**Kick-off: table-top SCARA arm for small assembly shops and labs**

Our catalogue customers pick, place and press small parts by hand. They want a four-axis SCARA arm that bolts to a bench and runs from our existing controller. Plan for 1,200 a year.

**Work**
- Reach 450 mm, vertical stroke 170 mm. Payload 2 kg rated, 5 kg at most.
- Short presses of 150 N at full reach.
- Work as near as 150 mm to the shoulder axis. Tool end down to 140 mm above the table.
- Shoulder at least ±120°, elbow at least ±130°, any tool heading.
- Top speeds: 4 m/s across the table, 1 m/s vertically, 1,500°/s at the tool.
- Repeatability 0.02 mm.
- 15,000 running hours, indoors. No grease may reach the work.

**Fit**
- Customers' tables have four M8 holes on a 144 mm square and two 6 mm dowels, 104 mm apart on the front bolt line. The foot stays within 200 × 200 mm.
- No more than 750 mm high and 25 kg.
- Customers' tools clamp on a 20 mm h7 shaft with a flat. Include a flat starter tool at least 180 mm long.

**Connections**
- The controller holds the drives and the stop circuit. It supplies four 200 V three-phase servo motors and 24 V, through a 17-pole power plug and a 68-pole half-pitch signal plug.
- Bring 15 user wires (DA-15 at both ends), two 6 mm air lines and one 4 mm line from the base to the upper arm. Air is at 0.5 MPa.

**Safety and service**
- The tool must not fall when power is cut, and a person must be able to free it by hand.
- Show on the arm that motor power is on.
- Every metal part that a live lead could touch is earthed, also during service.
- The drives can be reached with hand tools, without cutting or unsoldering a wire.

Processes and suppliers are open.

The designer's answer:

**1. What the tool asks of the joints**

The 5 kg load and about 0.8 kg of moving shaft, collars and tool weigh 5.8 × 9.81 = 57 N. The 150 N press tilts the shoulder with 150 × 0.45 = 68 N m and the elbow with 150 × 0.235 = 35 N m. A repeatability of 0.02 mm at 450 mm is 9 arcseconds, so play in the joints matters more than strength.

**2. Two nearly equal links, with the lift at the tip**

The links are 215 and 235 mm. With the elbow at 147.5°, the tool comes to √(215² + 235² − 2 × 215 × 235 × cos 32.5°) = 127 mm from the shoulder. Links of 300 and 150 mm would have to fold by a full 180° to reach 150 mm.

Raising the whole arm on a column would add about 10 kg of arm (an estimate) to every stroke. I lift only the tool shaft. The second link lies above the first, so that it can fold back beside the shoulder.

**3. Strain wave gears at shoulder and elbow**

A planetary gear with 3 arcminutes of play moves the tool by 450 × tan 0.05° = 0.39 mm. A single belt stage of 81:1 from 18 teeth of 3 mm pitch needs a 1.4 m pulley. Strain wave gears with built-in crossed roller bearings take the tilting load as well.

| Joint | Motor and gear | Torque, rated / peak | Top speed |
|---|---|---|---|
| Shoulder | 200 W, size 25, 81:1 | 0.64 × 81 × 0.75 = 39 / 116 N m | 370°/s |
| Elbow | 150 W, size 20, 51:1 | 0.48 × 51 × 0.75 = 18 / 55 N m | 480°/s |

The flexspline is fixed and the circular spline is the output, which adds one to the nominal 80 and 50. Taking 7 kg of arm at 0.33 m and 2 kg at 0.45 m, the stretched inertia is at least 1.17 kg m². The peak then gives at most 116 / 1.17 = 99 rad/s²; the first link and the rotor take a share of it.

The shoulder motor hangs in the pedestal and the elbow motor stands in the second link. Oil seals and O-rings keep the grease in at the motor shafts and fixed joints. M8 bolts stop each joint about 3° beyond its driven range. Whether bolts and lugs withstand a blow at full speed, at least ½ × 1.17 × 6.46² = 24 J at the shoulder, has to be worked out.

**4. One hollow shaft that lifts and turns**

A separate slide would carry the 0.5 kg roll motor and its leads up and down. A 20 mm ball screw spline leaves both motors still: one nut turns the shaft, the other lifts it by 20 mm a turn.

The shaft is 366 mm long: 129 over the nuts, 170 stroke, 10 overrun, 34 for two collars with buffers, 21 for the tool and 2 spare.

- **Lift:** 100 W through 32:48 teeth. 2π × 0.32 × 1.5 × 0.9 / 0.02 = 136 N rated, 400 N peak, 1,100 mm/s.
- **Roll:** 100 W through 18:72 and 21:60 teeth, 11.4:1. 0.32 × 11.4 × 0.93 = 3.4 N m rated, 10 N m peak, 1,870°/s.

The screw nut must turn with the roll to hold the height, and the controller adds that motion. At the brief's two speeds together, the lift motor turns at (50 + 4.2) × 1.5 × 60 = 4,900 rpm.

Both nuts guide one shaft. Two 4 mm dowels therefore set the upper nut's plate on the lower nut's axis.

**5. The roll belt sets the countershaft**

At 10 N m, the 57.3 mm pitch circle pulls 349 N, so this belt is 20 mm wide and is set to about 350 N on the shaft. The other belts are 9 mm wide. The first belt pulls the other way with about 102 N, so the lower 6201 bearing carries 350 × 58.5 / 26 − 102 × 40 / 26 = 630 N. With a rating of about 6.9 kN, it lasts about 25,000 h at top speed.

Keys locate the countershaft pulleys, and an M4 end screw clamps them. Slots under the motors and the countershaft set the belts' tension.

**6. Cables go over the elbow, not through it**

The motor shafts fill the centres of both gears. A hollow elbow would need its motor beside the axis and another belt. Instead, 14 leads and tubes run from the rear plate through a size 36 conduit to a ball-bearing swivel above the elbow.

The elbow twists the bundle by 147.5° over 0.8 m, or 184°/m, in cable made for 360°/m; the shoulder adds to this. All of its 132.5° would make 350°/m, so its true share is still to be calculated. The leads' way changes by an estimated 49 mm at most. Loops in the arm's tail give and take it, and saddles end the moving length.

**7. Who makes what, and what that asks of the shape**

- **Pedestal, first link, arm frame:** A356, gravity die cast and painted. At 1,200 a year, dies pay for hollow and tray shapes. They ask for draft, even walls and stock on the milled seats. The pedestal and first link have sand cores.
- **Arm cover, shoulder cap:** flame-retardant ABS, moulded with a straight pull.
- **Ring, motor flanges, swivel base:** 6061, turned, with fits that must run true cut in one chucking.
- **Swivel sleeve:** PA6, turned.
- **Nut plate, countershaft housing, tool bar and hub:** 6061, milled.
- **Countershaft and nut pulleys:** turned from toothed 6061 bar.
- **Stop collars, pillars:** stainless steel, turned.
- **Countershaft:** C45, turned, with ground journals.
- **Sheet plates and duct bracket:** laser-cut steel, but the user plate is 5052 aluminium.
- **Bought:** motors, gears, ball screw spline, belts, motor pulleys, bearings, seals, conduit, connectors, lamp and button.

The pedestal's front also has a shallow recess with two M4 holes.

**8. Order of assembly**

1. Build ring, gear, flange and motor on the bench. Lower them into the pedestal and plug the motor through the rear window.
2. Bolt on the first link, then the arm frame with its elbow gear and spline nut.
3. Lower in the elbow motor, then fit the spline nut's pulley.
4. Hang both roll belts on the countershaft and the roll motor, and lower them together. Tension and lock the countershaft, then the motor.
5. Fit the lift motor with its belt, then the nut plate into the loop. Tension and lock the motor, then fit the shaft and stops.
6. Fit bracket, swivel and user plate. Feed the tested harness through, plug by plug.
7. Fit the arm cover, rear plate, bottom cover and tool.

For service, stretch the arm and lower the shaft. The cover then tilts off over the conduit's elbow and waits on the conduit. No wire is fixed to it.

**9. Verdict on each target**

| Target | Verdict |
|---|---|
| Reach 450, stroke 170 mm | Met: 215 + 235; 95 + 75 |
| 2 kg rated, 5 kg at most | Met by the lift: 57 N against 136 N rated. Gear and bearing ratings to be confirmed with the supplier |
| Press 150 N | Lift force met for short presses: 400 N peak. It can exceed the 136 N rating, so it cannot be held continuously. The gears' bearings, at 68 and 35 N m, to be confirmed with the supplier |
| Within 150 mm of the shoulder | Met: 127 mm, but the long starter bar must then be turned across, or it hits the pedestal |
| Tool end 140 mm above table | Met: 199 − 75 = 124 mm |
| Joint ranges, any heading | Met joint by joint: ±132.5°, ±147.5°, ±360°. With shoulder and elbow both turned far the same way, the second link, 371 mm up, crosses the conduit that rises behind the pedestal from 302 mm. A clear path for the conduit, or a limit on the two joints together, must be found before release |
| Speeds | Met by gearing: 6.46 × 0.45 + 8.38 × 0.235 = 4.9 m/s; 1.1 m/s; 1,870°/s. The supplier must confirm about 5,000 rpm for the shoulder and lift motors |
| Repeatability 0.02 mm | To be tested |
| 15,000 h | Countershaft bearing met; gears, ball screw spline, belts and harness to be tested |
| No grease on the work | Missed as drawn, and to be tested once changed: the gears are sealed at shafts and fixed joints, while a seal at their bearings' running gap is to be agreed with the supplier, and the greased ball screw spline has no bellows above the work. The shaft needs bellows below the arm, and a closed cap on the cover over its upper end, which rises to 199 + 366 + 95 + 5 = 665 mm; the room for the folds, which may ask for a longer shaft, and for the cap beside the conduit has to be worked out |
| Table holes, foot | Met: four holes on a 144 mm square, dowels 104 mm apart on the front bolt line; 176 mm at its widest |
| 750 mm high | Met as drawn: 674 mm at the conduit's elbow; to be checked again if the shaft grows |
| 25 kg | Met: 20.2 kg with the tool |
| Tool shaft, starter tool | Met: 20 h7 with a flat; bar 212 mm long |
| Controller, user wires, air | Met: matching connectors; tubes for 0.59 MPa |
| Tool held without power | Not assured as drawn, and to be tested once changed, see below |
| Release by hand | Met only while the controller has power: the button asks it to open the brake. Missed in a mains failure: the brakes on both nuts need sprung hand levers that can be worked with the cover on. The button must open both too |
| Power shown on the arm | Met: amber lamp |
| Earth | To be tested: wires go to pedestal and arm, the first long enough for an open rear plate. A metal sleeve on the swivel would be earthed only through its bearing. Grease can insulate that, so the sleeve and the two screws that reach its bearing are made of PA6, and gaps of 1 mm keep the leads off the bearing's outer ring; the strength of sleeve and screws under the conduit's pull has to be tested |
| Service | Met: screws and keyed plugs |

**Trade-offs I accept, save the first two**

- The brake acts through the lift belt, so a broken belt would let the tool fall. A spring-applied brake on the screw nut itself must replace the motor's.
- The brake holds the lift motor, but the roll has none. A 57 N load can try to screw the shaft down with 57 × 0.02 / 2π = 0.18 N m. Only the roll drive's friction resists this, so the 5 kg hold must be proved. The spline nut needs a brake of its own too; the room for both, and their current from the controller, have to be worked out.
- The roll has no mechanical stop. The controller alone limits it.
- The elbow gear's screw heads pass only 1 mm above the first link.
- The cover comes off only with the arm stretched.

I have yet to draw the bellows, the cap and the two nuts' brakes with their levers into the model that follows. All of them hold up its release: the bellows and the cap for the sake of the work, the brakes because someone could be hurt. The conduit's clear path, or the joint limit in its place, holds it up too.

design.py (build123d, millimetres) builds the pieces and their assembly, and ends with product, the parts list, where each made piece names the folder of its shop programs. Its other words: bodies: what moves as one, the first standing still; joins: how the copies of a body hold; joints: a tree, each at 0 in the pose drawn; holds_by: the pair that keeps a setting, or hand, or load; stops: copies that meet at the end of a range; couples: gears, screws, belts and cables; cables: drawn only; order: each copy with the way it comes from, and how far; show: about six seconds of the product at work; stands: false if it is held, hung or bolted down; mounted: what a wall, door or bench holds; yearly: how many are made in a year; spec: the ratings, loads, sizes and flows of such a product; drives: what moves each axis; tools: tool points with their payload; unit: two parts of one bought reducer or screw. Part 1 of 4:

FILE: design.py
"""Four-axis SCARA robot: 450 mm reach, 170 mm stroke, 2 kg rated and 5 kg greatest load."""
import functools
import math
from typing import NamedTuple

from build123d import *


# ---------------------------------------------------------------- axes and pose
LINK_1, LINK_2 = 215, 235
SHOULDER, ELBOW, ROLL, HEADING = 132.5, -147.5, -16, -49
STROKE_UP, STROKE_DOWN, OVERRUN, LEAD = 95, 75, 5, 20  # the buffers stand that far beyond each end of the stroke
FIT, CENTRING = 0.04, 0.01  # play of a pilot, and of one that centres a motor, a gear or a ball nut; taken off the shaft
LEAD_IN, EDGE_BREAK = 0.5, 0.3  # chamfers of a fit, and of a cut edge that a hand meets
COARSE = {3: 0.5, 4: 0.7, 5: 0.8, 6: 1.0, 8: 1.25}
CLEAR = {3: 3.4, 4: 4.5, 5: 5.5, 6: 6.6, 8: 9}


class Holes(NamedTuple):
    """Holes of one size that enter a face. kind: plain, flat (counterbore), ream or tap (through), blind ream or blind tap."""
    face: Plane
    spots: list
    d: float
    depth: float
    kind: str = "plain"

    @property
    def drilled(self):
        return self.depth + {"blind tap": 3 * COARSE.get(self.d, 0), "blind ream": 1}.get(self.kind, 0)

    @property
    def core(self):
        """The size of the drill."""
        return round(self.d - COARSE[self.d], 2) if "tap" in self.kind else round(self.d - 0.2, 1) if "ream" in self.kind else self.d

    def seats(self, grip=0):
        """Where the screws' heads bear, with that much clamped under them."""
        return [self.face.location * Pos(x, y, grip) for x, y in self.spots]


def top(z):
    return Plane.XY.offset(z)


def under(z):
    return Plane((0, 0, z), x_dir=(1, 0, 0), z_dir=(0, 0, -1))


def side(angle, r, z):
    """The face at radius r that looks outward at that angle."""
    c, s = math.cos(math.radians(angle)), math.sin(math.radians(angle))
    return Plane((r * c, r * s, z), x_dir=(-s, c, 0), z_dir=(c, s, 0))


def polar(d, angles, x=0):
    return [(x + d / 2 * math.cos(math.radians(a)), d / 2 * math.sin(math.radians(a))) for a in angles]


def circle_of(d, count, start=45, x=0):
    return polar(d, [start + 360 * k / count for k in range(count)], x)


def pairs(*spots):
    return [(x, way * y) for x, y in spots for way in (1, -1)]


def steps(z, *lengths):
    """A stepped profile from z, by (diameter, z at which it ends)."""
    return [p for (d, end), start in zip(lengths, [z, *[end for _, end in lengths]]) for p in ((d, start), (d, end))]


def lean(height, degrees):
    return height * math.tan(math.radians(degrees))


CENTRE = [(0, 0)]

# ---------------------------------------------------------------- pedestal (heights from the table)
FOOT, FOOT_R, FOOT_T, FOOT_PITCH = 172, 14, 18, 144
COLUMN_D, COLUMN_WALL, COLUMN_TAPER, ROOT_R = 155, 9, 0.6, 4
DIE_DRAFT = 1.5  # the die parts across the column, and the flat faces of foot and box lean away from there
BOX_X, BOX_W, BOX_TOP, PEDESTAL_TOP = -82, 107, 279, 283
NECK_D, NECK_Z = 120, 266
RECESS_X, RECESS_Z = 64, (235, 271)
RECESS_RAMP = (RECESS_Z[0] - 11, RECESS_Z[0] - 2)  # the hollow follows the recess's sill, so that the wall stays even there
WINDOW_W, WINDOW_Z, WINDOW_R = 91, (36, 264), 6  # the shoulder motor is plugged through it
BOTTOM_D, BOTTOM_T, BOTTOM_DEPTH = 160, 1.5, 4.5
PLATE_W, PLATE_Z, PLATE_T = 101, (24, 276), 2
REAR = Plane((BOX_X, 0, 0), x_dir=(0, -1, 0), z_dir=(-1, 0, 0))
RING_PCD, STOP_PCD = 136, 138
FOOT_HOLES = Holes(top(FOOT_T), pairs((FOOT_PITCH / 2, FOOT_PITCH / 2), (-FOOT_PITCH / 2, FOOT_PITCH / 2)), CLEAR[8], FOOT_T)  # four M8 on a 144 square
FOOT_SEATS = Holes(top(FOOT_T + 1), FOOT_HOLES.spots, 19, 2, "flat")
FOOT_DOWELS = Holes(FOOT_SEATS.face, pairs((FOOT_PITCH / 2, 52)), 6, FOOT_T + 1, "ream")
RING_TAPS = Holes(top(PEDESTAL_TOP), circle_of(RING_PCD, 4), 6, 12, "blind tap")
BOTTOM_TAPS = Holes(under(BOTTOM_DEPTH), circle_of(151, 4), 4, 8, "blind tap")
PLATE_TAPS = Holes(REAR, [(u, v) for v in (29, 271) for u in (-45, 45)], 4, 8, "blind tap")
RECESS_TAPS = Holes(side(0, RECESS_X, 246), [(-30, 0), (30, 0)], 4, 8, "tap")
EARTH_BOSS, EARTH_BOSS_R = (7 - WINDOW_W / 2, WINDOW_Z[0] + 7), 5.5  # the pedestal's own earth point, in the window's corner
EARTH_SEAT = Holes(REAR.offset(-8), [EARTH_BOSS], 12, 2, "flat")  # left bare of paint
EARTH_TAP = Holes(EARTH_SEAT.face.offset(-EARTH_SEAT.depth), [EARTH_BOSS], 4, 10, "blind tap")

# ---------------------------------------------------------------- connector plate (across, seen from behind; height)
PLATE_FACE = top(PLATE_T)
DUCT_AT, DUCT_BORE = (0, 230), 38
CLINCH_D, CLINCH_H, CLINCH_SHANK, CLINCH_DEPTH = 7.9, 2, 5.4, 0.9  # self-clinching nut M4
DUCT_HOLES = Holes(PLATE_FACE, [(u, v) for v in (225, 253) for u in (-35, 35)], CLINCH_SHANK, PLATE_T)
BOARD_HOLES = Holes(PLATE_FACE, [(u, v) for v in (91, 196) for u in (-38.5, 38.5)], CLEAR[3], PLATE_T)
EARTH_HOLE = Holes(PLATE_FACE, [(39, 41)], CLEAR[4], PLATE_T)
BOND_HOLE = Holes(PLATE_FACE, [(3, 44)], 4, PLATE_T)  # flush clinch stud for the earth wire to link 2
POWER_AT, POWER_THREAD = (-25, 65), 25
AIR_6_AT, AIR_4_AT, AIR_THREAD = [(8, 73), (27, 78)], (27, 52), 12
SPACER_L = 12
BOARD_W, BOARD_Z, BOARD_T, BOARD_NOTCH = 85, (87, 202), 1.6, (68, 108)


class Sub(NamedTuple):
    """A D-shell connector: distance of its jack posts, length of its shell and of its cut-out, depth behind its flange, length of its threaded inserts."""
    posts: float
    shell: float
    window: float
    back: float
    inserts: float = 0

    def holes(self, face, at, turn, depth):
        return Holes(face, [(at[0] + x, at[1] + y) for x, y in circle_of(self.posts, 2, turn)], JACK_SLOT, depth)


# DA-15 and DE-9 to IEC 60807-3: the cut-out passes the rear shell or the mating plug's shell, and no jack post stands above the shell
# The 68-pole half-pitch connector has its jack posts to IEC 61076-3-101
SUB_H, SUB_WINDOW_H, SUB_ROOM, SUB_T, SUB_SHELL, JACK_L, JACK_SLOT = 10.7, 11.4, 1.3, 1, 6, 6.5, 3.2
DA15, DE9, HALF_PITCH_68 = Sub(33.3, 24.7, 28.8, 8), Sub(25, 16.4, 20.5, SPACER_L - SUB_T, 5), Sub(57.9, 48, 51.5, SPACER_L - SUB_T, 5)
USER_SUB_AT, SERVICE_AT, SIGNAL_AT = (0, 97), (17, 186), (-33, 137)
REAR_SUBS = [(DA15, USER_SUB_AT, 0), (DE9, SERVICE_AT, 0), (HALF_PITCH_68, SIGNAL_AT, 90)]
JACK_HOLES = [sub.holes(PLATE_FACE, at, turn, PLATE_T) for sub, at, turn in REAR_SUBS]


# ---------------------------------------------------------------- bought drives
class Motor(NamedTuple):
    """AC servo motor: square, across corners, bolt circle, screw, ear, pilot, shaft, its length and that of its flat, length of the stator."""
    square: float
    corners: float
    pcd: float
    screw: int
    ear: float
    pilot: float
    shaft: float
    reach: float
    flat: float
    length: float


MOTOR_200, MOTOR_150, MOTOR_100 = Motor(60, 80, 70, 5, 6, 50, 14, 30, 16, 74), Motor(40, 54, 46, 4, 5, 30, 8, 25, 14, 76), Motor(40, 54, 46, 4, 5, 30, 8, 25, 20, 58)
ENCODER_L, BRAKE_L, PILOT_H, SHAFT_FLAT = 22, 30, 2.5, 0.5
MOTOR_SOCKET, SMALL_SOCKET = ((16, 12), (13, 9)), ((9, 7), (7, 5))  # outside and mouth
SOCKET_L, SOCKET_DEPTH, PLUG_L, BOOT_L = 7, 6, 8, 3
# The harness ends in plugs that pass the swivel. Short tails join the power and user connectors to sockets on a plate behind the board
USER_SOCKET, SOCKET_RIM, SOCKET_PLAY, STANDOFF_L = ((20, 8), (17, 5)), 1.5, 0.2, 30
SOCKET_BACK, SOCKET_PLATE_Z = -SOCKET_L - 1, -SPACER_L - BOARD_T - STANDOFF_L - PLATE_T
MOTOR_SOCKETS_AT = [(u, v) for v in (62, 78) for u in (-33, -13)]
SOCKET_PLATE_OUTLINE = [(-44, 52), (-1.5, 52), (-1.5, 86), (44, 86), (44, 105), (-44, 105)]


class Gear(NamedTuple):
    """Hat-type strain wave gear with its crossed roller bearing, and an Oldham coupling in its wave generator."""
    d: float
    ring_h: float
    pcd: float
    race: float
    out_d: float
    out_pcd: float
    height: float
    wave: float
    hub: float
    shaft_end: float
    screw: int
    seals: tuple
    ratio: int


# The stock patterns of sizes 25 and 20: 12 plain holes on 102 and 84 in the outer ring, 16 tapped ones on 77 and 62 in the output
GEAR_25 = Gear(110, 20, 102, 91, 85, 77, 37, 61, 30, 19, 4, (92, 66), 80)
GEAR_20 = Gear(90, 18, 84, 72, 70, 62, 34, 48, 24, 16, 3, (74, 53), 50)
GEAR_SCREWS, OUTPUT_SCREWS, HAT_T, SET_Z = 12, 16, 3, 10
CORD, GLAND_DEPTH, GLAND_W, SEAL_PRESS = 1.5, 1.2, 2, 0.2  # O-rings are squeezed by a fifth

# ---------------------------------------------------------------- shoulder
RING_D, RING_T, RING_SPIGOT, RING_BORE, RING_SEAT, RING_PLAY = 150, 13, 3, 88, 11, 0.12
GEAR_1_Z, FLANGE_1_Z = PEDESTAL_TOP + RING_SEAT, PEDESTAL_TOP - RING_SPIGOT
RING_OUTSIDE = [(NECK_D - 1, -RING_SPIGOT), (NECK_D - RING_PLAY, LEAD_IN - RING_SPIGOT), (NECK_D - RING_PLAY, 0), (RING_D - 1, 0), (RING_D, LEAD_IN), (RING_D, RING_T - LEAD_IN), (RING_D - 1, RING_T)]
RING_INSIDE = [(RING_BORE + 1, -RING_SPIGOT), (RING_BORE, LEAD_IN - RING_SPIGOT), (RING_BORE, RING_SEAT), (GEAR_25.d, RING_SEAT), (GEAR_25.d, RING_T - LEAD_IN), (GEAR_25.d + 1, RING_T)]
RING_HOLES = Holes(top(RING_T), RING_TAPS.spots, CLEAR[6], RING_T)
RING_SINKS = RING_HOLES._replace(d=11, depth=6.5, kind="flat")
STOP_ANGLES = [way * a for a in (150, 120, 90, 60, 30) for way in (1, -1)]
STOP_1_TAPS = Holes(top(RING_T), polar(STOP_PCD, STOP_ANGLES), 8, RING_T, "tap")
GEAR_1_TAPS = Holes(top(RING_SEAT), circle_of(GEAR_25.pcd, GEAR_SCREWS, 0), 4, RING_SEAT + RING_SPIGOT, "tap")
FLANGE_1_TAPS = Holes(under(-RING_SPIGOT), circle_of(100, 4), 5, 9.5, "blind tap")
FLANGE_1_D, FLANGE_1_T, FLANGE_1_H, MOTOR_1_SEAT, GLAND_1_Z, SEAL_1 = 110, 8, 15, 3, 7, (14, 24, 5)  # passes the pedestal's neck
FLANGE_1_OUTSIDE = [(FLANGE_1_D - 1, -FLANGE_1_T), (FLANGE_1_D, LEAD_IN - FLANGE_1_T), (FLANGE_1_D, 0), (RING_BORE - CENTRING, 0), (RING_BORE - CENTRING, FLANGE_1_H - 3.5), (RING_BORE - 4, FLANGE_1_H)]
FLANGE_1_INSIDE = [(82, -FLANGE_1_T), (81, LEAD_IN - FLANGE_1_T), (81, MOTOR_1_SEAT), (MOTOR_200.pilot + 1, MOTOR_1_SEAT), (MOTOR_200.pilot, MOTOR_1_SEAT + LEAD_IN), (MOTOR_200.pilot, 6), (19, 6),
                   (19, FLANGE_1_H - SEAL_1[2]), (SEAL_1[1], FLANGE_1_H - SEAL_1[2]), (SEAL_1[1], FLANGE_1_H - LEAD_IN), (SEAL_1[1] + 1, FLANGE_1_H)]
FLANGE_1_HOLES = Holes(under(-FLANGE_1_T), FLANGE_1_TAPS.spots, CLEAR[5], FLANGE_1_T)
MOTOR_1_TAPS = Holes(under(MOTOR_1_SEAT), circle_of(MOTOR_200.pcd, 4), 5, 7.5, "blind tap")

# ---------------------------------------------------------------- link 1 (along it from the shoulder; heights from the table)
BOSS_1_R, BOSS_1_Z, BOSS_2_R, BOSS_2_Z = 60.5, (298, 356), 47, (298, 355.5)
BEAM_SIDE, BEAM_NOSE = [(60, 60.5), (128, 58.5), (177, 54)], 75
BEAM_TOP, BEAM_PARTING, BEAM_UNDER, BEAM_WALL, DRAFT = 350, 346, 305, 6, 1
PAD_R, LUG_1 = 69, (76, 22)
GEAR_2_Z = 377.5  # the heads of the gear's screws pass 1 mm over the pad
SEAT_1_Z, SEAT_2_Z, WEB, PILOT_DEPTH = GEAR_1_Z + GEAR_25.height, GEAR_2_Z - GEAR_20.height, 12, 4
SKIRT_D, CAP_WELL_D, CAP_POST_D, CAP_POST_Z, RELIEF = 112, 104, 14, 354, 2
ACCESS_WELL_D, ACCESS_D, ACCESS_T, ACCESS_Z, ACCESS_POST_D = 74, 82, 1.5, 302, 11
BEAM_ROOM, CORE_HOLES, CORE_HOLE_D = [(63, 20), (41, 53), (128, 51), (162, 40), (171, 18)], [(96, 0), (142, 0)], 26
OUTPUT_1_HOLES = Holes(top(SEAT_1_Z + WEB), circle_of(GEAR_25.out_pcd, OUTPUT_SCREWS, 0), CLEAR[4], WEB)
OUTPUT_2_HOLES = Holes(under(SEAT_2_Z - WEB), circle_of(GEAR_20.out_pcd, OUTPUT_SCREWS, 0, LINK_1), CLEAR[3], WEB)
CAP_TAP = Holes(top(CAP_POST_Z), CENTRE, 3, 8, "blind tap")
STOP_2_TAPS = Holes(top(BOSS_2_Z[1]), polar(120, (180, 155, 205), LINK_1), 8, BOSS_2_Z[1] - BEAM_TOP + BEAM_WALL, "tap")
STOP_2_BLIND_TAPS = Holes(top(BOSS_2_Z[1]), polar(120, (130, 230), LINK_1), 8, 11, "blind tap")
ACCESS_TAPS = Holes(under(ACCESS_Z), circle_of(30, 2, 0, LINK_1), 4, 8, "blind tap")
CAP_D, CAP_EDGE, CAP_RISE, CAP_WALL = 117, 2, 4.5, 2

# ---------------------------------------------------------------- link 2 (along it from the elbow; heights from the table)
TAIL_X, TAIL_R, NOSE_R, NOSE_ANGLE = -46, 43.5, 44, 82
WAIST = [(-31, 43.5), (-20, 45.2), (-5, 49), (15, 52), (45, 53.8), (85, 54), (157, 52), (200, 48.5)]
FRAME_Z, SEAM_Z, COVER_TOP, COVER_WALL, LIP = 371, 420, 544, 2.5, (1, 2)
FRAME_WALL, FLOOR_Z, ELBOW_FLOOR_Z, NOSE_FLOOR_Z = 5, 376.5, 388.5, 382
EAR_R, EAR_T, EAR_FLARE, EARS = 5, 2.8, 35, [(-94, 0), *pairs((43, 58.5), (190, 54))]
TAIL_Z, TAIL_STEP_R = 379, 50
COLLAR_D, COLLAR_TOP = 57, 581
ELBOW_SKIRT_D, ELBOW_SKIRT_BORE, ELBOW_SKIRT_Z, LUG_2_R, LUG_2_ANGLE = 97, 92, 358, 68, 23.5  # the skirt hides the gear and carries the stop lug
TIE_BASE, TIE_BASE_X, TIE_BASE_Z = 25, 140, 393
LIFT_MOTOR_X, COUNTER_X, ROLL_MOTOR_X = 163.4, 102, 50  # belts of 264, 390 and 252 mm
PAD_Y, PAD_D, SMALL_PAD_D, SLOT_X, SLOT_L = 42, 11, 9, 13, 4
MOTOR_PADS = [spot for x in (LIFT_MOTOR_X, ROLL_MOTOR_X) for spot in pairs((x - SLOT_X, PAD_Y), (x + SLOT_X, PAD_Y))]
COUNTER_PADS, PILLAR_PADS = pairs((105, PAD_Y), (127, PAD_Y)), pairs((22, 36.5), (84, PAD_Y))  # the rear pillars stand in, so that the cover's tail passes them as it tilts off
NUT_PADS, DOWEL_PADS = [*pairs((202, 38)), (LINK_2 + 36.5, 0)], pairs((LINK_2, 36))
PADS = MOTOR_PADS + COUNTER_PADS + PILLAR_PADS + NUT_PADS
PAD_TAPS = Holes(top(SEAM_Z), PADS + EARS, 4, 10, "blind tap")
DOWEL = (4, 16)  # two set the screw nut on the spline nut's axis
FRAME_DOWELS = Holes(top(SEAM_Z), DOWEL_PADS, DOWEL[0], DOWEL[1] / 2 + 1, "blind ream")
FLANGE_2_Z, FLANGE_2_D, FLANGE_2_T, FLANGE_2_PILOT, FLANGE_2_H, MOTOR_2_SEAT, GLAND_2_Z, SEAL_2 = GEAR_2_Z + 10, 76, 5, 60, 11, -1, -5, (8, 18, 5)
FLANGE_2_OUTSIDE = [(FLANGE_2_PILOT - 1, -FLANGE_2_H), (FLANGE_2_PILOT - CENTRING, LEAD_IN - FLANGE_2_H), (FLANGE_2_PILOT - CENTRING, 0), (FLANGE_2_D, 0), (FLANGE_2_D, FLANGE_2_T - LEAD_IN), (FLANGE_2_D - 1, FLANGE_2_T)]
FLANGE_2_INSIDE = [(SEAL_2[1] + 1, -FLANGE_2_H), (SEAL_2[1], LEAD_IN - FLANGE_2_H), (SEAL_2[1], SEAL_2[2] - FLANGE_2_H), (14, SEAL_2[2] - FLANGE_2_H), (14, -4), (MOTOR_150.pilot, -4),
                   (MOTOR_150.pilot, MOTOR_2_SEAT - LEAD_IN), (MOTOR_150.pilot + 1, MOTOR_2_SEAT), (55, MOTOR_2_SEAT), (55, FLANGE_2_T - LEAD_IN), (56, FLANGE_2_T)]
FLANGE_2_TAPS = Holes(top(FLANGE_2_Z), circle_of(68, 4), 4, 6.1, "blind tap")
FLANGE_2_HOLES = Holes(top(FLANGE_2_T), FLANGE_2_TAPS.spots, CLEAR[4], FLANGE_2_T)
SADDLE_TAPS = Holes(top(FLANGE_2_T), pairs((0, 33)), 3, FLANGE_2_T, "tap")  # for the two saddles that end the harness's moving length
MOTOR_2_TAPS = Holes(top(MOTOR_2_SEAT), circle_of(MOTOR_150.pcd, 4), 4, 6.1, "blind tap")
GEAR_2_TAPS = Holes(under(GEAR_2_Z), circle_of(GEAR_20.pcd, GEAR_SCREWS, 15), 3, 8, "blind tap")

# ---------------------------------------------------------------- ball screw spline and tool
QUILL_D, QUILL_BORE, QUILL_Z, QUILL_L = 20, 14, 199, 366  # tool end 20 h7
TRACK_R, TRACK_DEPTH, TRACK_FROM, TRACK_TURNS, TOOL_FLAT = 1.6, 0.9, 40, 17, (7, 19)  # the helix runs out at the top
SPLINE_Z, SPLINE_FLANGE, SPLINE_PILOT, SPLINE_NUT_D, SPLINE_END, SPLINE_TOP, NUT_FLANGE_T = 372, 72, 56, 43.5, 337, 386, 6
SPLINE_TAPS = Holes(under(SPLINE_Z), circle_of(64, 4, 45, LINK_2), 4, NOSE_FLOOR_Z - SPLINE_Z, "tap")
NUT_PLATE_T, NUT_PLATE_R, SCREW_FLANGE, SCREW_PILOT, SCREW_NUT_D, SCREW_FOOT, SCREW_END = 12, 40.5, 64, 48, 39, 418, 466
SCREW_Z = SEAM_Z + NUT_PLATE_T
NUT_PLATE_HOLES = Holes(top(NUT_PLATE_T), [(x - LINK_2, y) for x, y in NUT_PADS], CLEAR[4], NUT_PLATE_T)
NUT_PLATE_DOWELS = Holes(top(NUT_PLATE_T), [(x - LINK_2, y) for x, y in DOWEL_PADS], DOWEL[0] + 0.02, NUT_PLATE_T, "ream")
SCREW_TAPS = Holes(top(NUT_PLATE_T), circle_of(56, 4), 4, NUT_PLATE_T, "tap")
STOP_D, STOP_T, STOP_SLIT, STOP_SCREW_X, STOP_SEAT, BUFFER_T = 40, 12, 1.5, 14.5, 6, 5
STOP_OUTSIDE = [(STOP_D - 1, 0), (STOP_D, LEAD_IN), (STOP_D, STOP_T - LEAD_IN), (STOP_D - 1, STOP_T)]
STOP_INSIDE = [(QUILL_D + 1, 0), (QUILL_D, LEAD_IN), (QUILL_D, STOP_T - LEAD_IN), (QUILL_D + 1, STOP_T)]
STOP_NOTCH_X = STOP_SCREW_X - 3.8
STOP_HOLE = Holes(side(90, STOP_SEAT, STOP_T / 2), [(-STOP_SCREW_X, 0)], CLEAR[4], STOP_SEAT)
STOP_TAP = Holes(side(90, 0, STOP_T / 2), STOP_HOLE.spots, 4, 16, "tap")
LOWER_STOP_Z, UPPER_STOP_Z = SPLINE_END - STROKE_UP - OVERRUN - BUFFER_T - STOP_T, SCREW_END + STROKE_DOWN + OVERRUN + BUFFER_T
BAR_L, BAR_W, BAR_T, BAR_Z, CUP_X, CUP_R, CUP_FLAT, CUP_GROOVE = 212, 36, 6, 196.5, 86, 12, 11, (3, 2)
BAR_FLOOR = QUILL_Z - BAR_Z  # the quill's end stands on it
HUB_H, HUB_L, HUB_T, HUB_SET_Z = 16, 62, 5, 10
HUB_SLIT, JAW_Z, JAW_SEAT, JAW_SCREW_Y = 1.5, 7, 16, -14  # a T-slit frees two jaws that clamp the quill; the set screw on its flat only clocks the tool
BAR_TAPS = Holes(top(BAR_T), circle_of(48, 2, 0), 4, BAR_T, "tap")
HUB_HOLES = Holes(top(HUB_T), BAR_TAPS.spots, CLEAR[4], HUB_T)
HUB_TAP = Holes(side(90, BAR_W / 2, HUB_SET_Z), CENTRE, 5, 10, "tap")
JAW_HOLE = Holes(side(0, JAW_SEAT, (JAW_Z + HUB_H) / 2), [(JAW_SCREW_Y, 0)], CLEAR[4], JAW_SEAT)
JAW_TAP = JAW_HOLE._replace(face=JAW_HOLE.face.offset(-JAW_SEAT), d=4, depth=10.5, kind="blind tap")

# ---------------------------------------------------------------- belt drives, 3GT profile of 3 mm pitch
BELT_PITCH, PITCH_LINE, BELT_BACK = 3, 0.38, 1.27
TOOTH_H, TOOTH_TIP_R, TOOTH_FLANK_R, TOOTH_OFFSET, TOOTH_ROOT_R, GROOVE_PLAY = 1.14, 0.85, 1.52, 0.61, 0.25, 0.01
WIDE_BELT, NARROW_BELT = (384, 20), (408, 9)  # lower edge, width
RIM_T, PULLEY_HUB, PRESS = 1, 6, 0.06
KEY_SUNK, KEY_ROOM = 0.6, 0.2  # square keys to DIN 6885 A: share in the shaft, room over them


class Pulley(NamedTuple):
    """Teeth and their width; diameters of bore, hub and flanges; size and length of the key."""
    teeth: int
    width: float
    bore: float
    hub: float = 0
    rim: float = 0
    key: float = 0
    key_l: float = 0

    @property
    def d(self):
        return round(self.teeth * BELT_PITCH / math.pi - 2 * PITCH_LINE, 2)

    @property
    def key_floor(self):
        return round(self.bore / 2 - KEY_SUNK * self.key, 2)

    @property
    def key_roof(self):
        return round(self.key_floor + self.key + KEY_ROOM, 2)


LIFT_PINION, LIFT_WHEEL = Pulley(32, 11, 8, 20, 35), Pulley(48, 12.5, 22)
ROLL_PINION, COUNTER_WHEEL = Pulley(18, 11, 8, 16, 22), Pulley(72, 10, 12, 24, 0, 4, 10)
COUNTER_PINION, ROLL_WHEEL = Pulley(21, 22, 10, 16.5, 25, 3, 16), Pulley(60, 21.5, 23)
PINION_Z, COUNTER_PINION_Z, COUNTER_WHEEL_Z, ROLL_WHEEL_Z = NARROW_BELT[0] - 1, WIDE_BELT[0] - 1, NARROW_BELT[0] - 0.5, WIDE_BELT[0] - 1
PINION_SET_Z, ROLL_WHEEL_PILOT, LIFT_WHEEL_PILOT = -RIM_T - PULLEY_HUB / 2, SPLINE_TOP - ROLL_WHEEL_Z, 2
ROLL_WHEEL_HOLES = Holes(top(ROLL_WHEEL.width), circle_of(34, 4), CLEAR[4], ROLL_WHEEL.width)
ROLL_WHEEL_SINKS = ROLL_WHEEL_HOLES._replace(d=7.5, depth=7, kind="flat")
LIFT_WHEEL_HOLES = Holes(under(0), circle_of(30, 4), CLEAR[3], LIFT_WHEEL.width)
LIFT_WHEEL_SINKS = LIFT_WHEEL_HOLES._replace(d=6, depth=3.3, kind="flat")
MOTOR_PLATE, MOTOR_PLATE_R = (44, 94, 5), 8
MOTOR_PLATE_TAPS = Holes(top(MOTOR_PLATE[2]), circle_of(MOTOR_100.pcd, 4), 4, MOTOR_PLATE[2], "tap")
PULL_HOLES = Holes(top(MOTOR_PLATE[2]), pairs((0, 29)), 6, MOTOR_PLATE[2])  # for the hooks of the gauge that tensions the belt
BEARING_6201, BEARING_GAP = (12, 32, 10), 16  # 630 N on the lower one at the roll's peak torque: over 20000 h at top speed
HOUSING_SEAT, JOURNAL = BEARING_6201[1] + 0.02, BEARING_6201[0] + 0.004  # H7 and k5
HOUSING_D, HOUSING_T, HOUSING_BORE, HOUSING_W, LOWER_BEARING = 40, 5, 28, 96, 1.5
UPPER_BEARING = LOWER_BEARING + BEARING_6201[2] + BEARING_GAP
CIRCLIP_Z, CIRCLIP, CIRCLIP_GROOVE = UPPER_BEARING + BEARING_6201[2], (27.5, 33.7, 1.2), 1.3  # DIN 472
HOUSING_H = CIRCLIP_Z + 4
BEARING_SPACER = (HOUSING_BORE, BEARING_6201[1] - 0.1, BEARING_GAP)  # bore, outside, length
HOUSING_SLOTS = [(x - COUNTER_X, y) for x, y in COUNTER_PADS]
HOUSING_OUTLINE = [(-22, -14), (-7, -HOUSING_W / 2), (34, -HOUSING_W / 2), (34, HOUSING_W / 2), (-7, HOUSING_W / 2), (-22, 14)]
COUNTER_Z, COUNTER_COLLAR, END_WASHER = COUNTER_PINION_Z - RIM_T + 0.5, 16.5, (20, 2)  # the end screw clamps both pulleys against the lower bearing, and its washer keeps the lower flange on
COUNTER_STEP = COUNTER_WHEEL_Z + 0.5 - COUNTER_Z
JOURNALS = [(SEAM_Z + z - COUNTER_Z, SEAM_Z + z + BEARING_6201[2] - COUNTER_Z) for z in (LOWER_BEARING, UPPER_BEARING)]
COUNTER_OUTSIDE = [(9, 0), (9.98, LEAD_IN), (9.98, COUNTER_STEP), (11, COUNTER_STEP), (11.98, COUNTER_STEP + LEAD_IN), (11.98, JOURNALS[0][0] - LEAD_IN),
                   *steps(JOURNALS[0][0], (JOURNAL, JOURNALS[0][1]), (COUNTER_COLLAR, JOURNALS[1][0]), (JOURNAL, JOURNALS[1][1])), (11, JOURNALS[1][1] + LEAD_IN)]
COUNTER_TAP = Holes(under(0), CENTRE, 4, 11, "blind tap")
KEY_SEATS, KEY_PLAY = [(COUNTER_PINION, 16), (COUNTER_WHEEL, 32)], 0.2

# ---------------------------------------------------------------- bracket, user plate and swivel
USER_T, BRACKET_T, BRACKET_R = 3, 4, 4
BRACKET_Z = COVER_TOP - COVER_WALL - USER_T
TAB_X, TAB_W, TAB_Y, TAB_ROOT, TAB_FOOT = 53, 34, 47, 37, 456  # a tab hangs at each side and carries a clamp of the harness
CLAMP_X, CLAMP_Y, CLAMP_Z, CLAMP_BORE, CLAMP_W, CLAMP_STUD = 61, 31, 464, 17, 8, 4.8
SADDLE_X, SADDLE_Z, SADDLE_FOOT = -9, 405, 3.5  # low beside the elbow motor, so that the leads hang in loops in the tail
ARM_SOCKET_X, ARM_SOCKET_Y, ARM_SOCKET_Z = 45, 37, 487  # the user lead's socket hangs on the left tab
TAB_HOLES = Holes(side(90, TAB_Y, 0), [(-CLAMP_X, CLAMP_Z), (-ARM_SOCKET_X, ARM_SOCKET_Z)], CLAMP_STUD, BRACKET_T)
TAB_RELIEF = (TAB_X - TAB_W / 2 - BRACKET_T, TAB_X + TAB_W / 2 + BRACKET_T)
BRACKET_OUTLINE = [(-35, 12), (-25, 27), (12, 39.5), (TAB_RELIEF[0], 43), (TAB_RELIEF[0], TAB_ROOT), (TAB_RELIEF[1], TAB_ROOT), (TAB_RELIEF[1], TAB_Y), (100, TAB_Y), (116, 34)]
BRACKET_WINDOW = [(55, 22), (68, 31), (106, 31)]
BRACKET_BOND_HOLE = Holes(top(BRACKET_Z), [(100, 39)], 4, BRACKET_T)  # flush clinch stud for the earth wire
USER_X, USER_WINDOW = 80.5, (51, 62)
USER_OUTLINE = [(44, 34), (116, 34), (145, 13)]
USER_TAPS = Holes(top(BRACKET_Z), pairs((50, 27), (111, 27)), 4, BRACKET_T, "tap")
USER_FIXING_TAPS, COUNTERSINK = Holes(top(BRACKET_Z), [(50, 0), *pairs((111, 16))], 3, BRACKET_T, "tap"), 6.8  # the plate's own screws, under the roof
USER_FIXING_HOLES = Holes(top(USER_T), USER_FIXING_TAPS.spots, CLEAR[3], USER_T)
ARM_SUB_AT, ARM_AIR_6_AT, ARM_AIR_4_AT, BUTTON_AT, LAMP_X, LAMP_D, LAMP_THREAD = (63, 0), [(96, 13), (80, -21)], (79, 21), (96, -11), 128, 30, 16
ARM_JACK_HOLES = DA15.holes(top(USER_T), ARM_SUB_AT, 90, USER_T)
PILLAR_D, PILLAR_L, PILLAR_STUD = 8, BRACKET_Z - BRACKET_T - SEAM_Z, 8
PILLAR_TAP = Holes(top(PILLAR_L), CENTRE, 4, 8, "blind tap")
PILLAR_HOLES = Holes(top(BRACKET_Z), PILLAR_PADS, CLEAR[4], BRACKET_T)
BEARING_6808 = (40, 52, 7)
SWIVEL_D, SWIVEL_T, SWIVEL_BORE, SWIVEL_PILOT, SWIVEL_SEAT, SWIVEL_H, CLIP = 62, 12.5, 33, 38, 27.5, 38.5, (39, 43.6, 1.5)
SWIVEL_FOOT, SWIVEL_FOOT_T, SWIVEL_JOURNAL, COVER_PLAY = 65, COVER_TOP - BRACKET_Z, BEARING_6808[0] + 0.01, 1.5  # the cover lifts off over the sleeve; journal k5
SWIVEL_OUTSIDE = [(SWIVEL_PILOT - 1, -BRACKET_T), (SWIVEL_PILOT, LEAD_IN - BRACKET_T), (SWIVEL_PILOT, 0), (SWIVEL_FOOT - 2 * EDGE_BREAK, 0), (SWIVEL_FOOT, EDGE_BREAK),
                  (SWIVEL_FOOT, SWIVEL_FOOT_T - EDGE_BREAK), (SWIVEL_FOOT - 2 * EDGE_BREAK, SWIVEL_FOOT_T), (SWIVEL_D, SWIVEL_FOOT_T),
                  (SWIVEL_D, SWIVEL_T - LEAD_IN), (SWIVEL_D - 1, SWIVEL_T), (43, SWIVEL_T), (43, SWIVEL_SEAT), (SWIVEL_JOURNAL, SWIVEL_SEAT), (SWIVEL_JOURNAL, SWIVEL_H - LEAD_IN), (BEARING_6808[0] - 1, SWIVEL_H)]
SWIVEL_LAND, SWIVEL_THROAT = 6, SWIVEL_BORE + 1  # the bore widens behind a land, where the grommet's barbs catch
SWIVEL_INSIDE = [(SWIVEL_BORE + 2, -BRACKET_T), *steps(1 - BRACKET_T, (SWIVEL_BORE, SWIVEL_LAND - BRACKET_T), (SWIVEL_THROAT, SWIVEL_H - 1)), (SWIVEL_THROAT + 2, SWIVEL_H)]
CLIP_Z, CLIP_GROOVE = SWIVEL_SEAT + BEARING_6808[2], 1.6
SWIVEL_TAPS = Holes(under(0), circle_of(52, 4), 4, 8, "blind tap")
SLEEVE_Z, SLEEVE_D, SLEEVE_NECK, SLEEVE_H, SLEEVE_THREAD = 552, 65, 56, 48, (40, 1.5, 14)  # M40 x 1.5 for the conduit's elbow
SLEEVE_SEAT = BRACKET_Z + CLIP_Z - SLEEVE_Z
SLEEVE_OUTSIDE = [(SLEEVE_D - 1, 0), (SLEEVE_D, LEAD_IN), (SLEEVE_D, 18), (SLEEVE_NECK, 24), (SLEEVE_NECK, SLEEVE_H - LEAD_IN), (SLEEVE_NECK - 1, SLEEVE_H)]
SLEEVE_INSIDE = [(BEARING_6808[1] + 1, 0), (BEARING_6808[1] + 0.02, LEAD_IN), (BEARING_6808[1] + 0.02, SLEEVE_SEAT), (49, SLEEVE_SEAT), (49, 25), (42, 25), (42, SLEEVE_H - SLEEVE_THREAD[2]),
                 (SLEEVE_THREAD[0], SLEEVE_H - SLEEVE_THREAD[2]), (SLEEVE_THREAD[0], SLEEVE_H)]
SLEEVE_SPOTS = [Holes(side(a, SLEEVE_D / 2, SLEEVE_SEAT - BEARING_6808[2] - 2), CENTRE, 8, 2.5, "flat") for a in (0, 180)]
SLEEVE_TAPS = [spot._replace(d=4, depth=7, kind="tap") for spot in SLEEVE_SPOTS]

# ---------------------------------------------------------------- conduit, nominal size 36
CONDUIT_D, CONDUIT_ROOT, RIB_PITCH, RIB_W, CUFF_D, CUFF_DEPTH = 42.5, 39, 5.5, 3, 50, 25
LOWER_BEND, LOWER_FLANGE, LOWER_MOUTH_Z = 23.5, (81, 71, 6), 302
UPPER_BEND, UPPER_RISE, UPPER_MOUTH = 44, 48, 93
ARCH = [(-29, 26, 646), (10, -43, 597), (-30, -64, 464), (-90, -24, 375)]
GROMMET_L, GROMMET_T, BUSH_BORE = 6, 2, 30.5
BUSH_L, BUSH_PLAY, BUSH_BARB, FINGERS, FINGER_ANGLE, FINGER_ROOT, FINGER_SLIT = 9, 0.2, 0.4, 4, 18, 1, 0.8
# Robot cable and tube for 360 degrees of torsion a metre: diameter and sheath
MOTOR_LEAD, ENCODER_LEAD, BRAKE_LEAD, USER_LEAD = (5, "black rubber"), (5, "grey rubber"), (4, "#c9a227 plastic"), (5.5, "#50555a plastic")
LAMP_LEAD, BUTTON_LEAD, EARTH_CORE = (3, "#c0281e plastic"), (3, "#1d4fb0 plastic"), (2.5, "#5aa02c plastic")
TUBE_6, WHITE_TUBE_6, TUBE_4 = (6, "black plastic"), (6, "white plastic"), (4, "black plastic")
# The leads in the order of their places, left and right in turn: in the bundle, along and across link 2, and in the saddles and clamps, up and across
LEADS = {"small tube": TUBE_4, "brake": BRAKE_LEAD, "elbow encoder": ENCODER_LEAD, "lift encoder": ENCODER_LEAD, "large tube": TUBE_6, "white tube": WHITE_TUBE_6, "lamp": LAMP_LEAD,
         "roll encoder": ENCODER_LEAD, "earth": EARTH_CORE, "button": BUTTON_LEAD, "elbow motor": MOTOR_LEAD, "lift motor": MOTOR_LEAD, "user": USER_LEAD, "roll motor": MOTOR_LEAD}
LAY = -1.75  # turns of the bundle's open, left-handed lay with the elbow stretched
SLOTS = pairs(*polar(22, (18, 54, 90, 126, 162)), *polar(8.5, (45, 135)))
CLAMP_SEATS = pairs(*[(z, CLAMP_Y + y) for z, y in (*polar(11.5, (0, 60)), *CENTRE, *polar(11.5, (120, 180, -60, -120)))])


# ================================================================ features
def half_section(outside, inside=()):
    """The half section of a turned piece from (diameter, z) along its outside and its bore."""
    inside = inside or [(0, outside[0][1]), (0, outside[-1][1])]
    with BuildSketch(Plane.XZ) as section:
        Polygon(*[(d / 2, z) for d, z in [*outside, *reversed(inside)]], align=None)
    return section.sketch


def tube(bore, d, z0, z1):
    return half_section(steps(z0, (d, z1)), steps(z0, (bore, z1)))


def discs(plane, spots, d):
    with BuildSketch(plane) as sketch:
        with Locations(*spots):
            Circle(d / 2)
    return sketch.sketch


def oblong(plane, at, w, h, r=0):
    with BuildSketch(plane) as sketch:
        with Locations(tuple(at)):
            RectangleRounded(w, h, r) if r else Rectangle(w, h)
    return sketch.sketch


def hexagon(plane, flats):
    with BuildSketch(plane) as sketch:
        RegularPolygon(flats / 2, 6, major_radius=False)
    return sketch.sketch


def polygon(plane, corners, r=0):
    with BuildSketch(plane) as sketch:
        Polygon(*corners, align=None)
        if r:
            fillet(sketch.vertices(), r)
    return sketch.sketch


def both_sides(half):
    return [*[(x, -y) for x, y in half], *reversed(half)]


def bore(d, z0, z1, x=0):
    extrude(discs(top(z0), [(x, 0)], d), z1 - z0, mode=Mode.SUBTRACT)


def seat(d, mouth, floor, x=0):
    """A bored seat with a lead-in at its mouth."""
    way = math.copysign(LEAD_IN, floor - mouth)
    revolve(Pos(x, 0) * half_section([(d + 2 * LEAD_IN, mouth), (d, mouth + way), (d, floor)]), Axis((x, 0, 0), (0, 0, 1)), mode=Mode.SUBTRACT)


def drill(*sets):
    for holes in sets:
        extrude(discs(holes.face, holes.spots, holes.d), -holes.depth, mode=Mode.SUBTRACT)
        if "blind" in holes.kind:
            extrude(discs(holes.face, holes.spots, holes.core), -holes.drilled, mode=Mode.SUBTRACT)


def drafted(shape, levels, mode=Mode.ADD):
    """A body through (z, inset) of one outline."""
    loft([shape(top(z), inset) for z, inset in levels], ruled=True, mode=mode)


def post(spot, d, levels, mode=Mode.ADD):
    """A round boss or well through (z, inset)."""
    revolve(Pos(*spot) * half_section([(d - 2 * inset, z) for z, inset in levels]), Axis((*spot, 0), (0, 0, 1)), mode=mode)


def eased(z, inset, r, way):
    """Levels that round an edge at z with radius r; way: 1 on top, -1 underneath."""
    return [(z - way * r * (1 - math.sin(a)), inset + r * (1 - math.cos(a))) for a in (0, math.pi / 6, math.pi / 3, math.pi / 2)][::way]


# ================================================================ castings
def foot_draft(x):
    """How much wider a side, and higher, the foot is at x than at its bolts."""
    return lean(FOOT_PITCH / 2 - abs(x), DIE_DRAFT)


def box_section(depth):
    """The box behind the column, that far outside its rear face."""
    half, grow = BOX_W / 2 - lean(depth, DIE_DRAFT), -lean(depth, DIE_DRAFT)
    high = half - lean(BOX_TOP - FOOT_T, COLUMN_TAPER)
    return polygon(REAR.offset(depth), [(-half, FOOT_T - 1), (half, FOOT_T - 1), (high, BOX_TOP + grow), (-high, BOX_TOP + grow)])


def pedestal_outside(rear=0, ends=0):
    """The pedestal's skin, with that much stock on the rear face, and on the sole and the top."""
    with BuildPart() as skin:
        with BuildSketch(top(-ends)) as half:
            Polygon(*both_sides([(x, FOOT / 2 + foot_draft(x)) for x in (0, FOOT / 2)]), align=None)
            fillet(half.vertices().group_by(Axis.X)[-1], FOOT_R)
        extrude(amount=2 * FOOT_T)
        split(bisect_by=top(FOOT_T + foot_draft(0)).rotated((0, DIE_DRAFT, 0)), keep=Keep.BOTTOM)
        fillet(skin.faces().sort_by(Axis.Z)[-1].edges().sort_by(Axis.X)[1:], 1.5)
        post((0, 0), COLUMN_D, [(z, lean(z - FOOT_T, COLUMN_TAPER)) for z in (FOOT_T - 1, PEDESTAL_TOP + ends)])
        split(bisect_by=Plane.YZ)
        fillet([e for face in skin.faces().filter_by(GeomType.CONE) for e in face.edges().group_by(Axis.Z)[0]], ROOT_R)
        mirror(about=Plane.YZ)
        loft([box_section(rear), box_section(BOX_X / 2)])
    return skin.part


def pedestal_room(stock=0, prints=0):
    """The hollow, open above and below, with a flat behind the front recess; its sand core is longer by the prints."""
    d, flat, cone = COLUMN_D - 2 * COLUMN_WALL, RECESS_X - 6, 8
    taper, neck = lean(NECK_Z - cone, COLUMN_TAPER), (d - NECK_D) / 2
    with BuildPart() as room:
        post((0, 0), d, [(-prints, 0), (NECK_Z - cone, taper), (NECK_Z + stock * cone / (neck - taper), neck + stock), (PEDESTAL_TOP + prints, neck + stock)])
        extrude(polygon(Plane.XZ, [(d / 2, RECESS_RAMP[0]), (flat + 0.5, RECESS_RAMP[1]), (flat + 0.5, PEDESTAL_TOP), (d / 2, PEDESTAL_TOP)]), d / 2, both=True, mode=Mode.SUBTRACT)
    return room.part


def pedestal_window(out=10):
    """The opening behind the connector plate, less the earth boss in its corner."""
    with BuildPart() as window:
        loft([oblong(REAR.offset(depth), (0, sum(WINDOW_Z) / 2), WINDOW_W + 2 * lean(depth + 12, DRAFT), WINDOW_Z[1] - WINDOW_Z[0] + 2 * lean(depth + 12, DRAFT), WINDOW_R) for depth in (-36, out)])
        extrude(oblong(EARTH_SEAT.face, [at + EARTH_BOSS_R - 10 for at in EARTH_BOSS], 20, 20, EARTH_BOSS_R), -30, mode=Mode.SUBTRACT)
    return window.part


def pedestal_recess(out=80):
    slope = lean(out - RECESS_X, 5)
    with BuildPart() as recess:
        extrude(polygon(Plane.XZ, [(RECESS_X, RECESS_Z[0]), (out, RECESS_Z[0] - slope), (out, RECESS_Z[1] + slope), (RECESS_X, RECESS_Z[1])], 2), 45, both=True)
    return recess.part


def make_pedestal():
    with BuildPart() as pedestal:
        add(pedestal_outside())
        add([pedestal_room(), pedestal_window(), pedestal_recess()], mode=Mode.SUBTRACT)
        seat(NECK_D, PEDESTAL_TOP, NECK_Z - 2)
        bore(BOTTOM_D, 0, BOTTOM_DEPTH)
        drill(FOOT_HOLES, FOOT_SEATS, FOOT_DOWELS, RING_TAPS, BOTTOM_TAPS, PLATE_TAPS, RECESS_TAPS, EARTH_SEAT, EARTH_TAP)
    return pedestal.part


def link_plan(plane, inset):
    r1, r2 = BOSS_1_R - inset, BOSS_2_R - inset
    (x, y), = polar(2 * r2, [BEAM_NOSE], LINK_1)
    with BuildSketch(plane) as plan:
        with BuildLine():
            ThreePointArc((0, r1), (-r1, 0), (0, -r1))
            for way in (1, -1):
                Spline((0, way * r1), *[(u, way * (v - inset)) for u, v in BEAM_SIDE], (x, way * y), tangents=((1, 0), (1, -way * (x - LINK_1) / y)))
            ThreePointArc((x, y), (LINK_1 + r2, 0), (x, -y))
        make_face()
    return plan.sketch


def link_outside(stock=0):
    """Link 1's skin: the beam, two bosses, the pad for the stop bolts and the stop lug."""
    taper = lambda z: lean(abs(z - BEAM_PARTING), DRAFT)
    levels = lambda *heights: [(z, taper(z)) for z in heights]
    low, end = BOSS_1_Z[0] - stock, LINK_1 + BOSS_2_R + 5
    with BuildPart() as outside_of_bosses:
        extrude(oblong(top(BEAM_UNDER), (LINK_1 / 2, 0), 2 * end, 140), -20)
        post((0, 0), 2 * BOSS_1_R, [(low, 0.1 + taper(low)), (BEAM_PARTING, 0.1)], Mode.SUBTRACT)
        post((LINK_1, 0), 2 * BOSS_2_R, [*eased(BOSS_2_Z[0], 0.1 + taper(BOSS_2_Z[0]), 2, -1), (BEAM_PARTING, 0.1)], Mode.SUBTRACT)
        drafted(lambda plane, inset: oblong(plane, (LUG_1[0] / 2, 0), LUG_1[0] - 2 * inset, LUG_1[1] - 2 * inset, 2), [(low, 0.3), (BEAM_UNDER + 1, 0)], Mode.SUBTRACT)
    with BuildPart() as above_the_beam:
        extrude(oblong(top(BEAM_TOP), (LINK_1 / 2, 0), 2 * end, 140), 20)
        post((0, 0), 2 * BOSS_1_R, [(BEAM_PARTING, 0.1), (BOSS_1_Z[1] + stock, 0.1 + taper(BOSS_1_Z[1] + stock))], Mode.SUBTRACT)
        post((LINK_1, 0), 2 * PAD_R, [(BEAM_TOP - 1, -1), (BOSS_2_Z[1] + stock, 0)], Mode.SUBTRACT)
    with BuildPart() as skin:
        drafted(link_plan, levels(low - 1, BEAM_PARTING, BOSS_1_Z[1] + stock + 1))
        add([outside_of_bosses.part, above_the_beam.part], mode=Mode.SUBTRACT)
    return skin.part


def link_room(prints=3):
    """The beam's hollow and the two holes that hold its core."""
    with BuildPart() as room:
        extrude(polygon(top(BEAM_UNDER + BEAM_WALL), both_sides(BEAM_ROOM), 6), BEAM_TOP - BEAM_UNDER - 2 * BEAM_WALL)
        fillet(room.edges().filter_by(Plane.XY), 2)
        for at in CORE_HOLES:
            post(at, CORE_HOLE_D, [(BEAM_UNDER - prints, lean(prints + 8, 3)), (BEAM_UNDER + 8, 0)])
    return room.part

def link_wells(stock=0):
    """The wells under the cap and over the access plate, as cast, with their posts."""
    with BuildPart() as wells:
        post((0, 0), CAP_WELL_D, [(SEAT_1_Z + WEB + 1, 2.5), (SEAT_1_Z + WEB + 3, 0.5), (BOSS_1_Z[1] + stock, 0.5 - lean(10 + stock, 3))])
        post((0, 0), CAP_POST_D, [(SEAT_1_Z + WEB, -1), (CAP_POST_Z + stock / 2, 0)], Mode.SUBTRACT)
        post((LINK_1, 0), ACCESS_WELL_D, [(BOSS_2_Z[0], 0), (SEAT_2_Z - WEB - 1, 1)])
        for spot in ACCESS_TAPS.spots:
            post(spot, ACCESS_POST_D, [(ACCESS_Z - stock, 0), (SEAT_2_Z - WEB, -1)], Mode.SUBTRACT)
    return wells.part


OUTPUT_1_SPOTS = OUTPUT_1_HOLES._replace(face=top(SEAT_1_Z + WEB + 1), d=8, depth=1, kind="flat")
OUTPUT_2_SPOTS = OUTPUT_2_HOLES._replace(face=under(SEAT_2_Z - WEB - 1), d=6.5, depth=1, kind="flat")


def make_link():
    with BuildPart() as link:
        add(link_outside())
        add([link_room(), link_wells()], mode=Mode.SUBTRACT)
        seat(SKIRT_D, BOSS_1_Z[0], SEAT_1_Z - PILOT_DEPTH)
        seat(GEAR_25.out_d, SEAT_1_Z - PILOT_DEPTH, SEAT_1_Z)
        bore(GEAR_25.wave + 2, SEAT_1_Z, SEAT_1_Z + RELIEF)
        bore(GEAR_20.race + 2, SEAT_2_Z + PILOT_DEPTH, BOSS_2_Z[1], LINK_1)
        seat(GEAR_20.out_d, SEAT_2_Z + PILOT_DEPTH, SEAT_2_Z, LINK_1)
        bore(GEAR_20.wave + 2, SEAT_2_Z - RELIEF, SEAT_2_Z, LINK_1)
        bore(ACCESS_D + 1, BOSS_2_Z[0], ACCESS_Z, LINK_1)
        drill(OUTPUT_1_SPOTS, OUTPUT_2_SPOTS, OUTPUT_1_HOLES, OUTPUT_2_HOLES, CAP_TAP, STOP_2_TAPS, STOP_2_BLIND_TAPS, ACCESS_TAPS)
    return link.part


def arm_plan(plane, inset):
    """The outline that frame and cover share: round tail, sides that swell past the elbow, round nose."""
    tail, nose = TAIL_R - inset, NOSE_R - inset
    (x, y), = polar(2 * nose, [NOSE_ANGLE], LINK_2)
    with BuildSketch(plane) as plan:
        with BuildLine():
            ThreePointArc((TAIL_X, tail), (TAIL_X - tail, 0), (TAIL_X, -tail))
            for way in (1, -1):
                Spline((TAIL_X, way * tail), *[(u, way * (v - inset)) for u, v in WAIST], (x, way * y), tangents=((1, 0), (1, -way * (x - LINK_2) / y)))
            ThreePointArc((x, y), (LINK_2 + nose, 0), (x, -y))
        make_face()
    return plan.sketch


def lug(spot, root, r, levels):
    """A round-ended lug from a wall at root to spot, through (z, inset)."""
    def plan(plane, inset):
        with BuildSketch(plane) as sketch:
            SlotCenterPoint(((spot[0] + root[0]) / 2, (spot[1] + root[1]) / 2), spot, 2 * (r - inset))
        return sketch.sketch
    with BuildPart() as part:
        drafted(plan, levels)
    return part.part


def inward(spot, length):
    """From spot, that far toward the arm's middle line."""
    way = Vector(min(max(spot[0], TAIL_X), LINK_2) - spot[0], -spot[1]).normalized() * length
    return spot[0] + way.X, spot[1] + way.Y


def ear(spot, levels):
    """A boss for a cover screw, whose flanks spread into the wall, through (z, inset)."""
    way, length = (Vector(spot) - Vector(inward(spot, 1))), 11

    def plan(plane, inset):
        r = EAR_R - inset
        (x, y), = polar(2 * r, [90 - EAR_FLARE])
        root = y + lean(length + x, EAR_FLARE)
        with BuildSketch(Plane(plane.origin + Vector(spot), x_dir=way)) as sketch:
            with BuildLine():
                ThreePointArc((x, -y), (r, 0), (x, y))
                Polyline((x, y), (-length, root), (-length, -root), (x, -y))
            make_face()
        return sketch.sketch
    with BuildPart() as part:
        drafted(plan, levels)
    return part.part


def frame_outside(stock=0):
    """The frame's skin, with the bosses for the cover's screws, the elbow's skirt and the stop lug."""
    taper = lambda z: lean(SEAM_Z + stock - z, DRAFT) - LIP[0] - lean(stock, DRAFT)
    with BuildPart() as step:
        extrude(oblong(top(TAIL_Z), (-70, 0), 100, 120), -10)
        post((0, 0), 2 * TAIL_STEP_R, [(TAIL_Z - 10, 0.5), (TAIL_Z, 0)], Mode.SUBTRACT)
    with BuildPart() as skin:
        drafted(arm_plan, [*eased(FRAME_Z, taper(FRAME_Z + 3), 3, -1), (SEAM_Z + stock, taper(SEAM_Z + stock))])
        add(step.part, mode=Mode.SUBTRACT)
        add([ear(at, [(SEAM_Z - 19, 3.5), (SEAM_Z - 15, 0.6), (SEAM_Z + stock, -lean(stock, 2))]) for at in EARS])
        post((0, 0), ELBOW_SKIRT_D, [(ELBOW_SKIRT_Z, lean(FRAME_Z + 3 - ELBOW_SKIRT_Z, 2)), (FRAME_Z + 3, 0)])
        sector = lambda plane, inset: polygon(plane, [*polar(2 * (LUG_2_R - inset), (inset - LUG_2_ANGLE, -9, 9, LUG_2_ANGLE - inset)), *polar(GEAR_20.pcd, (LUG_2_ANGLE - inset, inset - LUG_2_ANGLE))], 2)
        drafted(sector, [(ELBOW_SKIRT_Z, 0.2), (FRAME_Z + 1, -0.3)])
    return skin.part


def frame_room(stock=0):
    """The tray's hollow, less its pads and the thick floors at elbow and nose."""
    taper = lambda z: FRAME_WALL - LIP[0] + lean(SEAM_Z - z, DRAFT)
    with BuildPart() as room:
        drafted(arm_plan, [*eased(FLOOR_Z, taper(FLOOR_Z + 3), 3, -1), (SEAM_Z + stock, taper(SEAM_Z + stock))])
        extrude(polygon(Plane.XZ, [(-100, FRAME_Z), (56, FRAME_Z), (49, ELBOW_FLOOR_Z), (-100, ELBOW_FLOOR_Z)]), 60, both=True, mode=Mode.SUBTRACT)
        post((LINK_2, 0), 2 * NOSE_R + 2, [(FRAME_Z, -2), (NOSE_FLOOR_Z, 0)], Mode.SUBTRACT)
        levels = [(FRAME_Z, -lean(SEAM_Z - FRAME_Z, DRAFT)), (SEAM_Z + 3, lean(3, DRAFT))]
        add([lug(at, inward(at, -14), (SMALL_PAD_D if at in PILLAR_PADS[:2] or at[0] >= LINK_2 else PAD_D) / 2, levels) for at in PADS + DOWEL_PADS], mode=Mode.SUBTRACT)
    return room.part


def make_frame():
    with BuildPart() as frame:
        add(frame_outside())
        add(frame_room(), mode=Mode.SUBTRACT)
        bore(ELBOW_SKIRT_BORE, ELBOW_SKIRT_Z, FRAME_Z)
        seat(GEAR_20.d, FRAME_Z, GEAR_2_Z)
        bore(FLANGE_2_D + 1, FLANGE_2_Z, SEAM_Z)
        seat(FLANGE_2_PILOT, FLANGE_2_Z, GEAR_2_Z)
        bore(SPLINE_FLANGE + 1, FRAME_Z, SPLINE_Z, LINK_2)
        seat(SPLINE_PILOT, SPLINE_Z, NOSE_FLOOR_Z, LINK_2)
        drill(PAD_TAPS, FRAME_DOWELS, FLANGE_2_TAPS, GEAR_2_TAPS, SPLINE_TAPS)
    return frame.part


# ================================================================ mouldings
def cover_taper(z):
    return lean(z - SEAM_Z, DRAFT)


def cover_outside():
    with BuildPart() as skin:
        drafted(arm_plan, [(SEAM_Z, -LIP[0]), (SEAM_Z + LIP[1], 0.1 - LIP[0]), (SEAM_Z + LIP[1] + 0.5, 0), *eased(COVER_TOP, cover_taper(COVER_TOP - 3), 3, 1)])
        add([ear(at, [(SEAM_Z, 0), (SEAM_Z + EAR_T, 0.1)]) for at in EARS])
        post((LINK_2, 0), COLLAR_D, [(COVER_TOP - 1, -1.6), (COVER_TOP, -1.6), (COVER_TOP + 0.4, -0.7), (COVER_TOP + 1.3, -0.3), (COLLAR_TOP - 0.6, 0.3), (COLLAR_TOP, 0.9)])
    return skin.part


def cover_room():
    """The hollow, with the collar's bore and the openings in the roof."""
    roof = COVER_TOP - COVER_WALL
    through = [(roof - 1, -0.1), (COVER_TOP, 0)]
    with BuildPart() as room:
        drafted(arm_plan, [(SEAM_Z, COVER_WALL), *eased(roof, COVER_WALL + cover_taper(roof), 1.2, 1)])
        post((LINK_2, 0), COLLAR_D - 2 * COVER_WALL, [(roof - 1, -0.3), (COLLAR_TOP, 0.3)])
        post((0, 0), SLEEVE_D + COVER_PLAY, through)
        post((LAMP_X, 0), LAMP_D + 1, through)
        drafted(lambda plane, inset: oblong(plane, (USER_X, 0), USER_WINDOW[0] - 2 * inset, USER_WINDOW[1] - 2 * inset, 3), through)
        for spot in USER_TAPS.spots:
            post(spot, COVER_HOLES.d, through)
    return room.part


COVER_HOLES = Holes(top(SEAM_Z + EAR_T), EARS, 5, EAR_T)
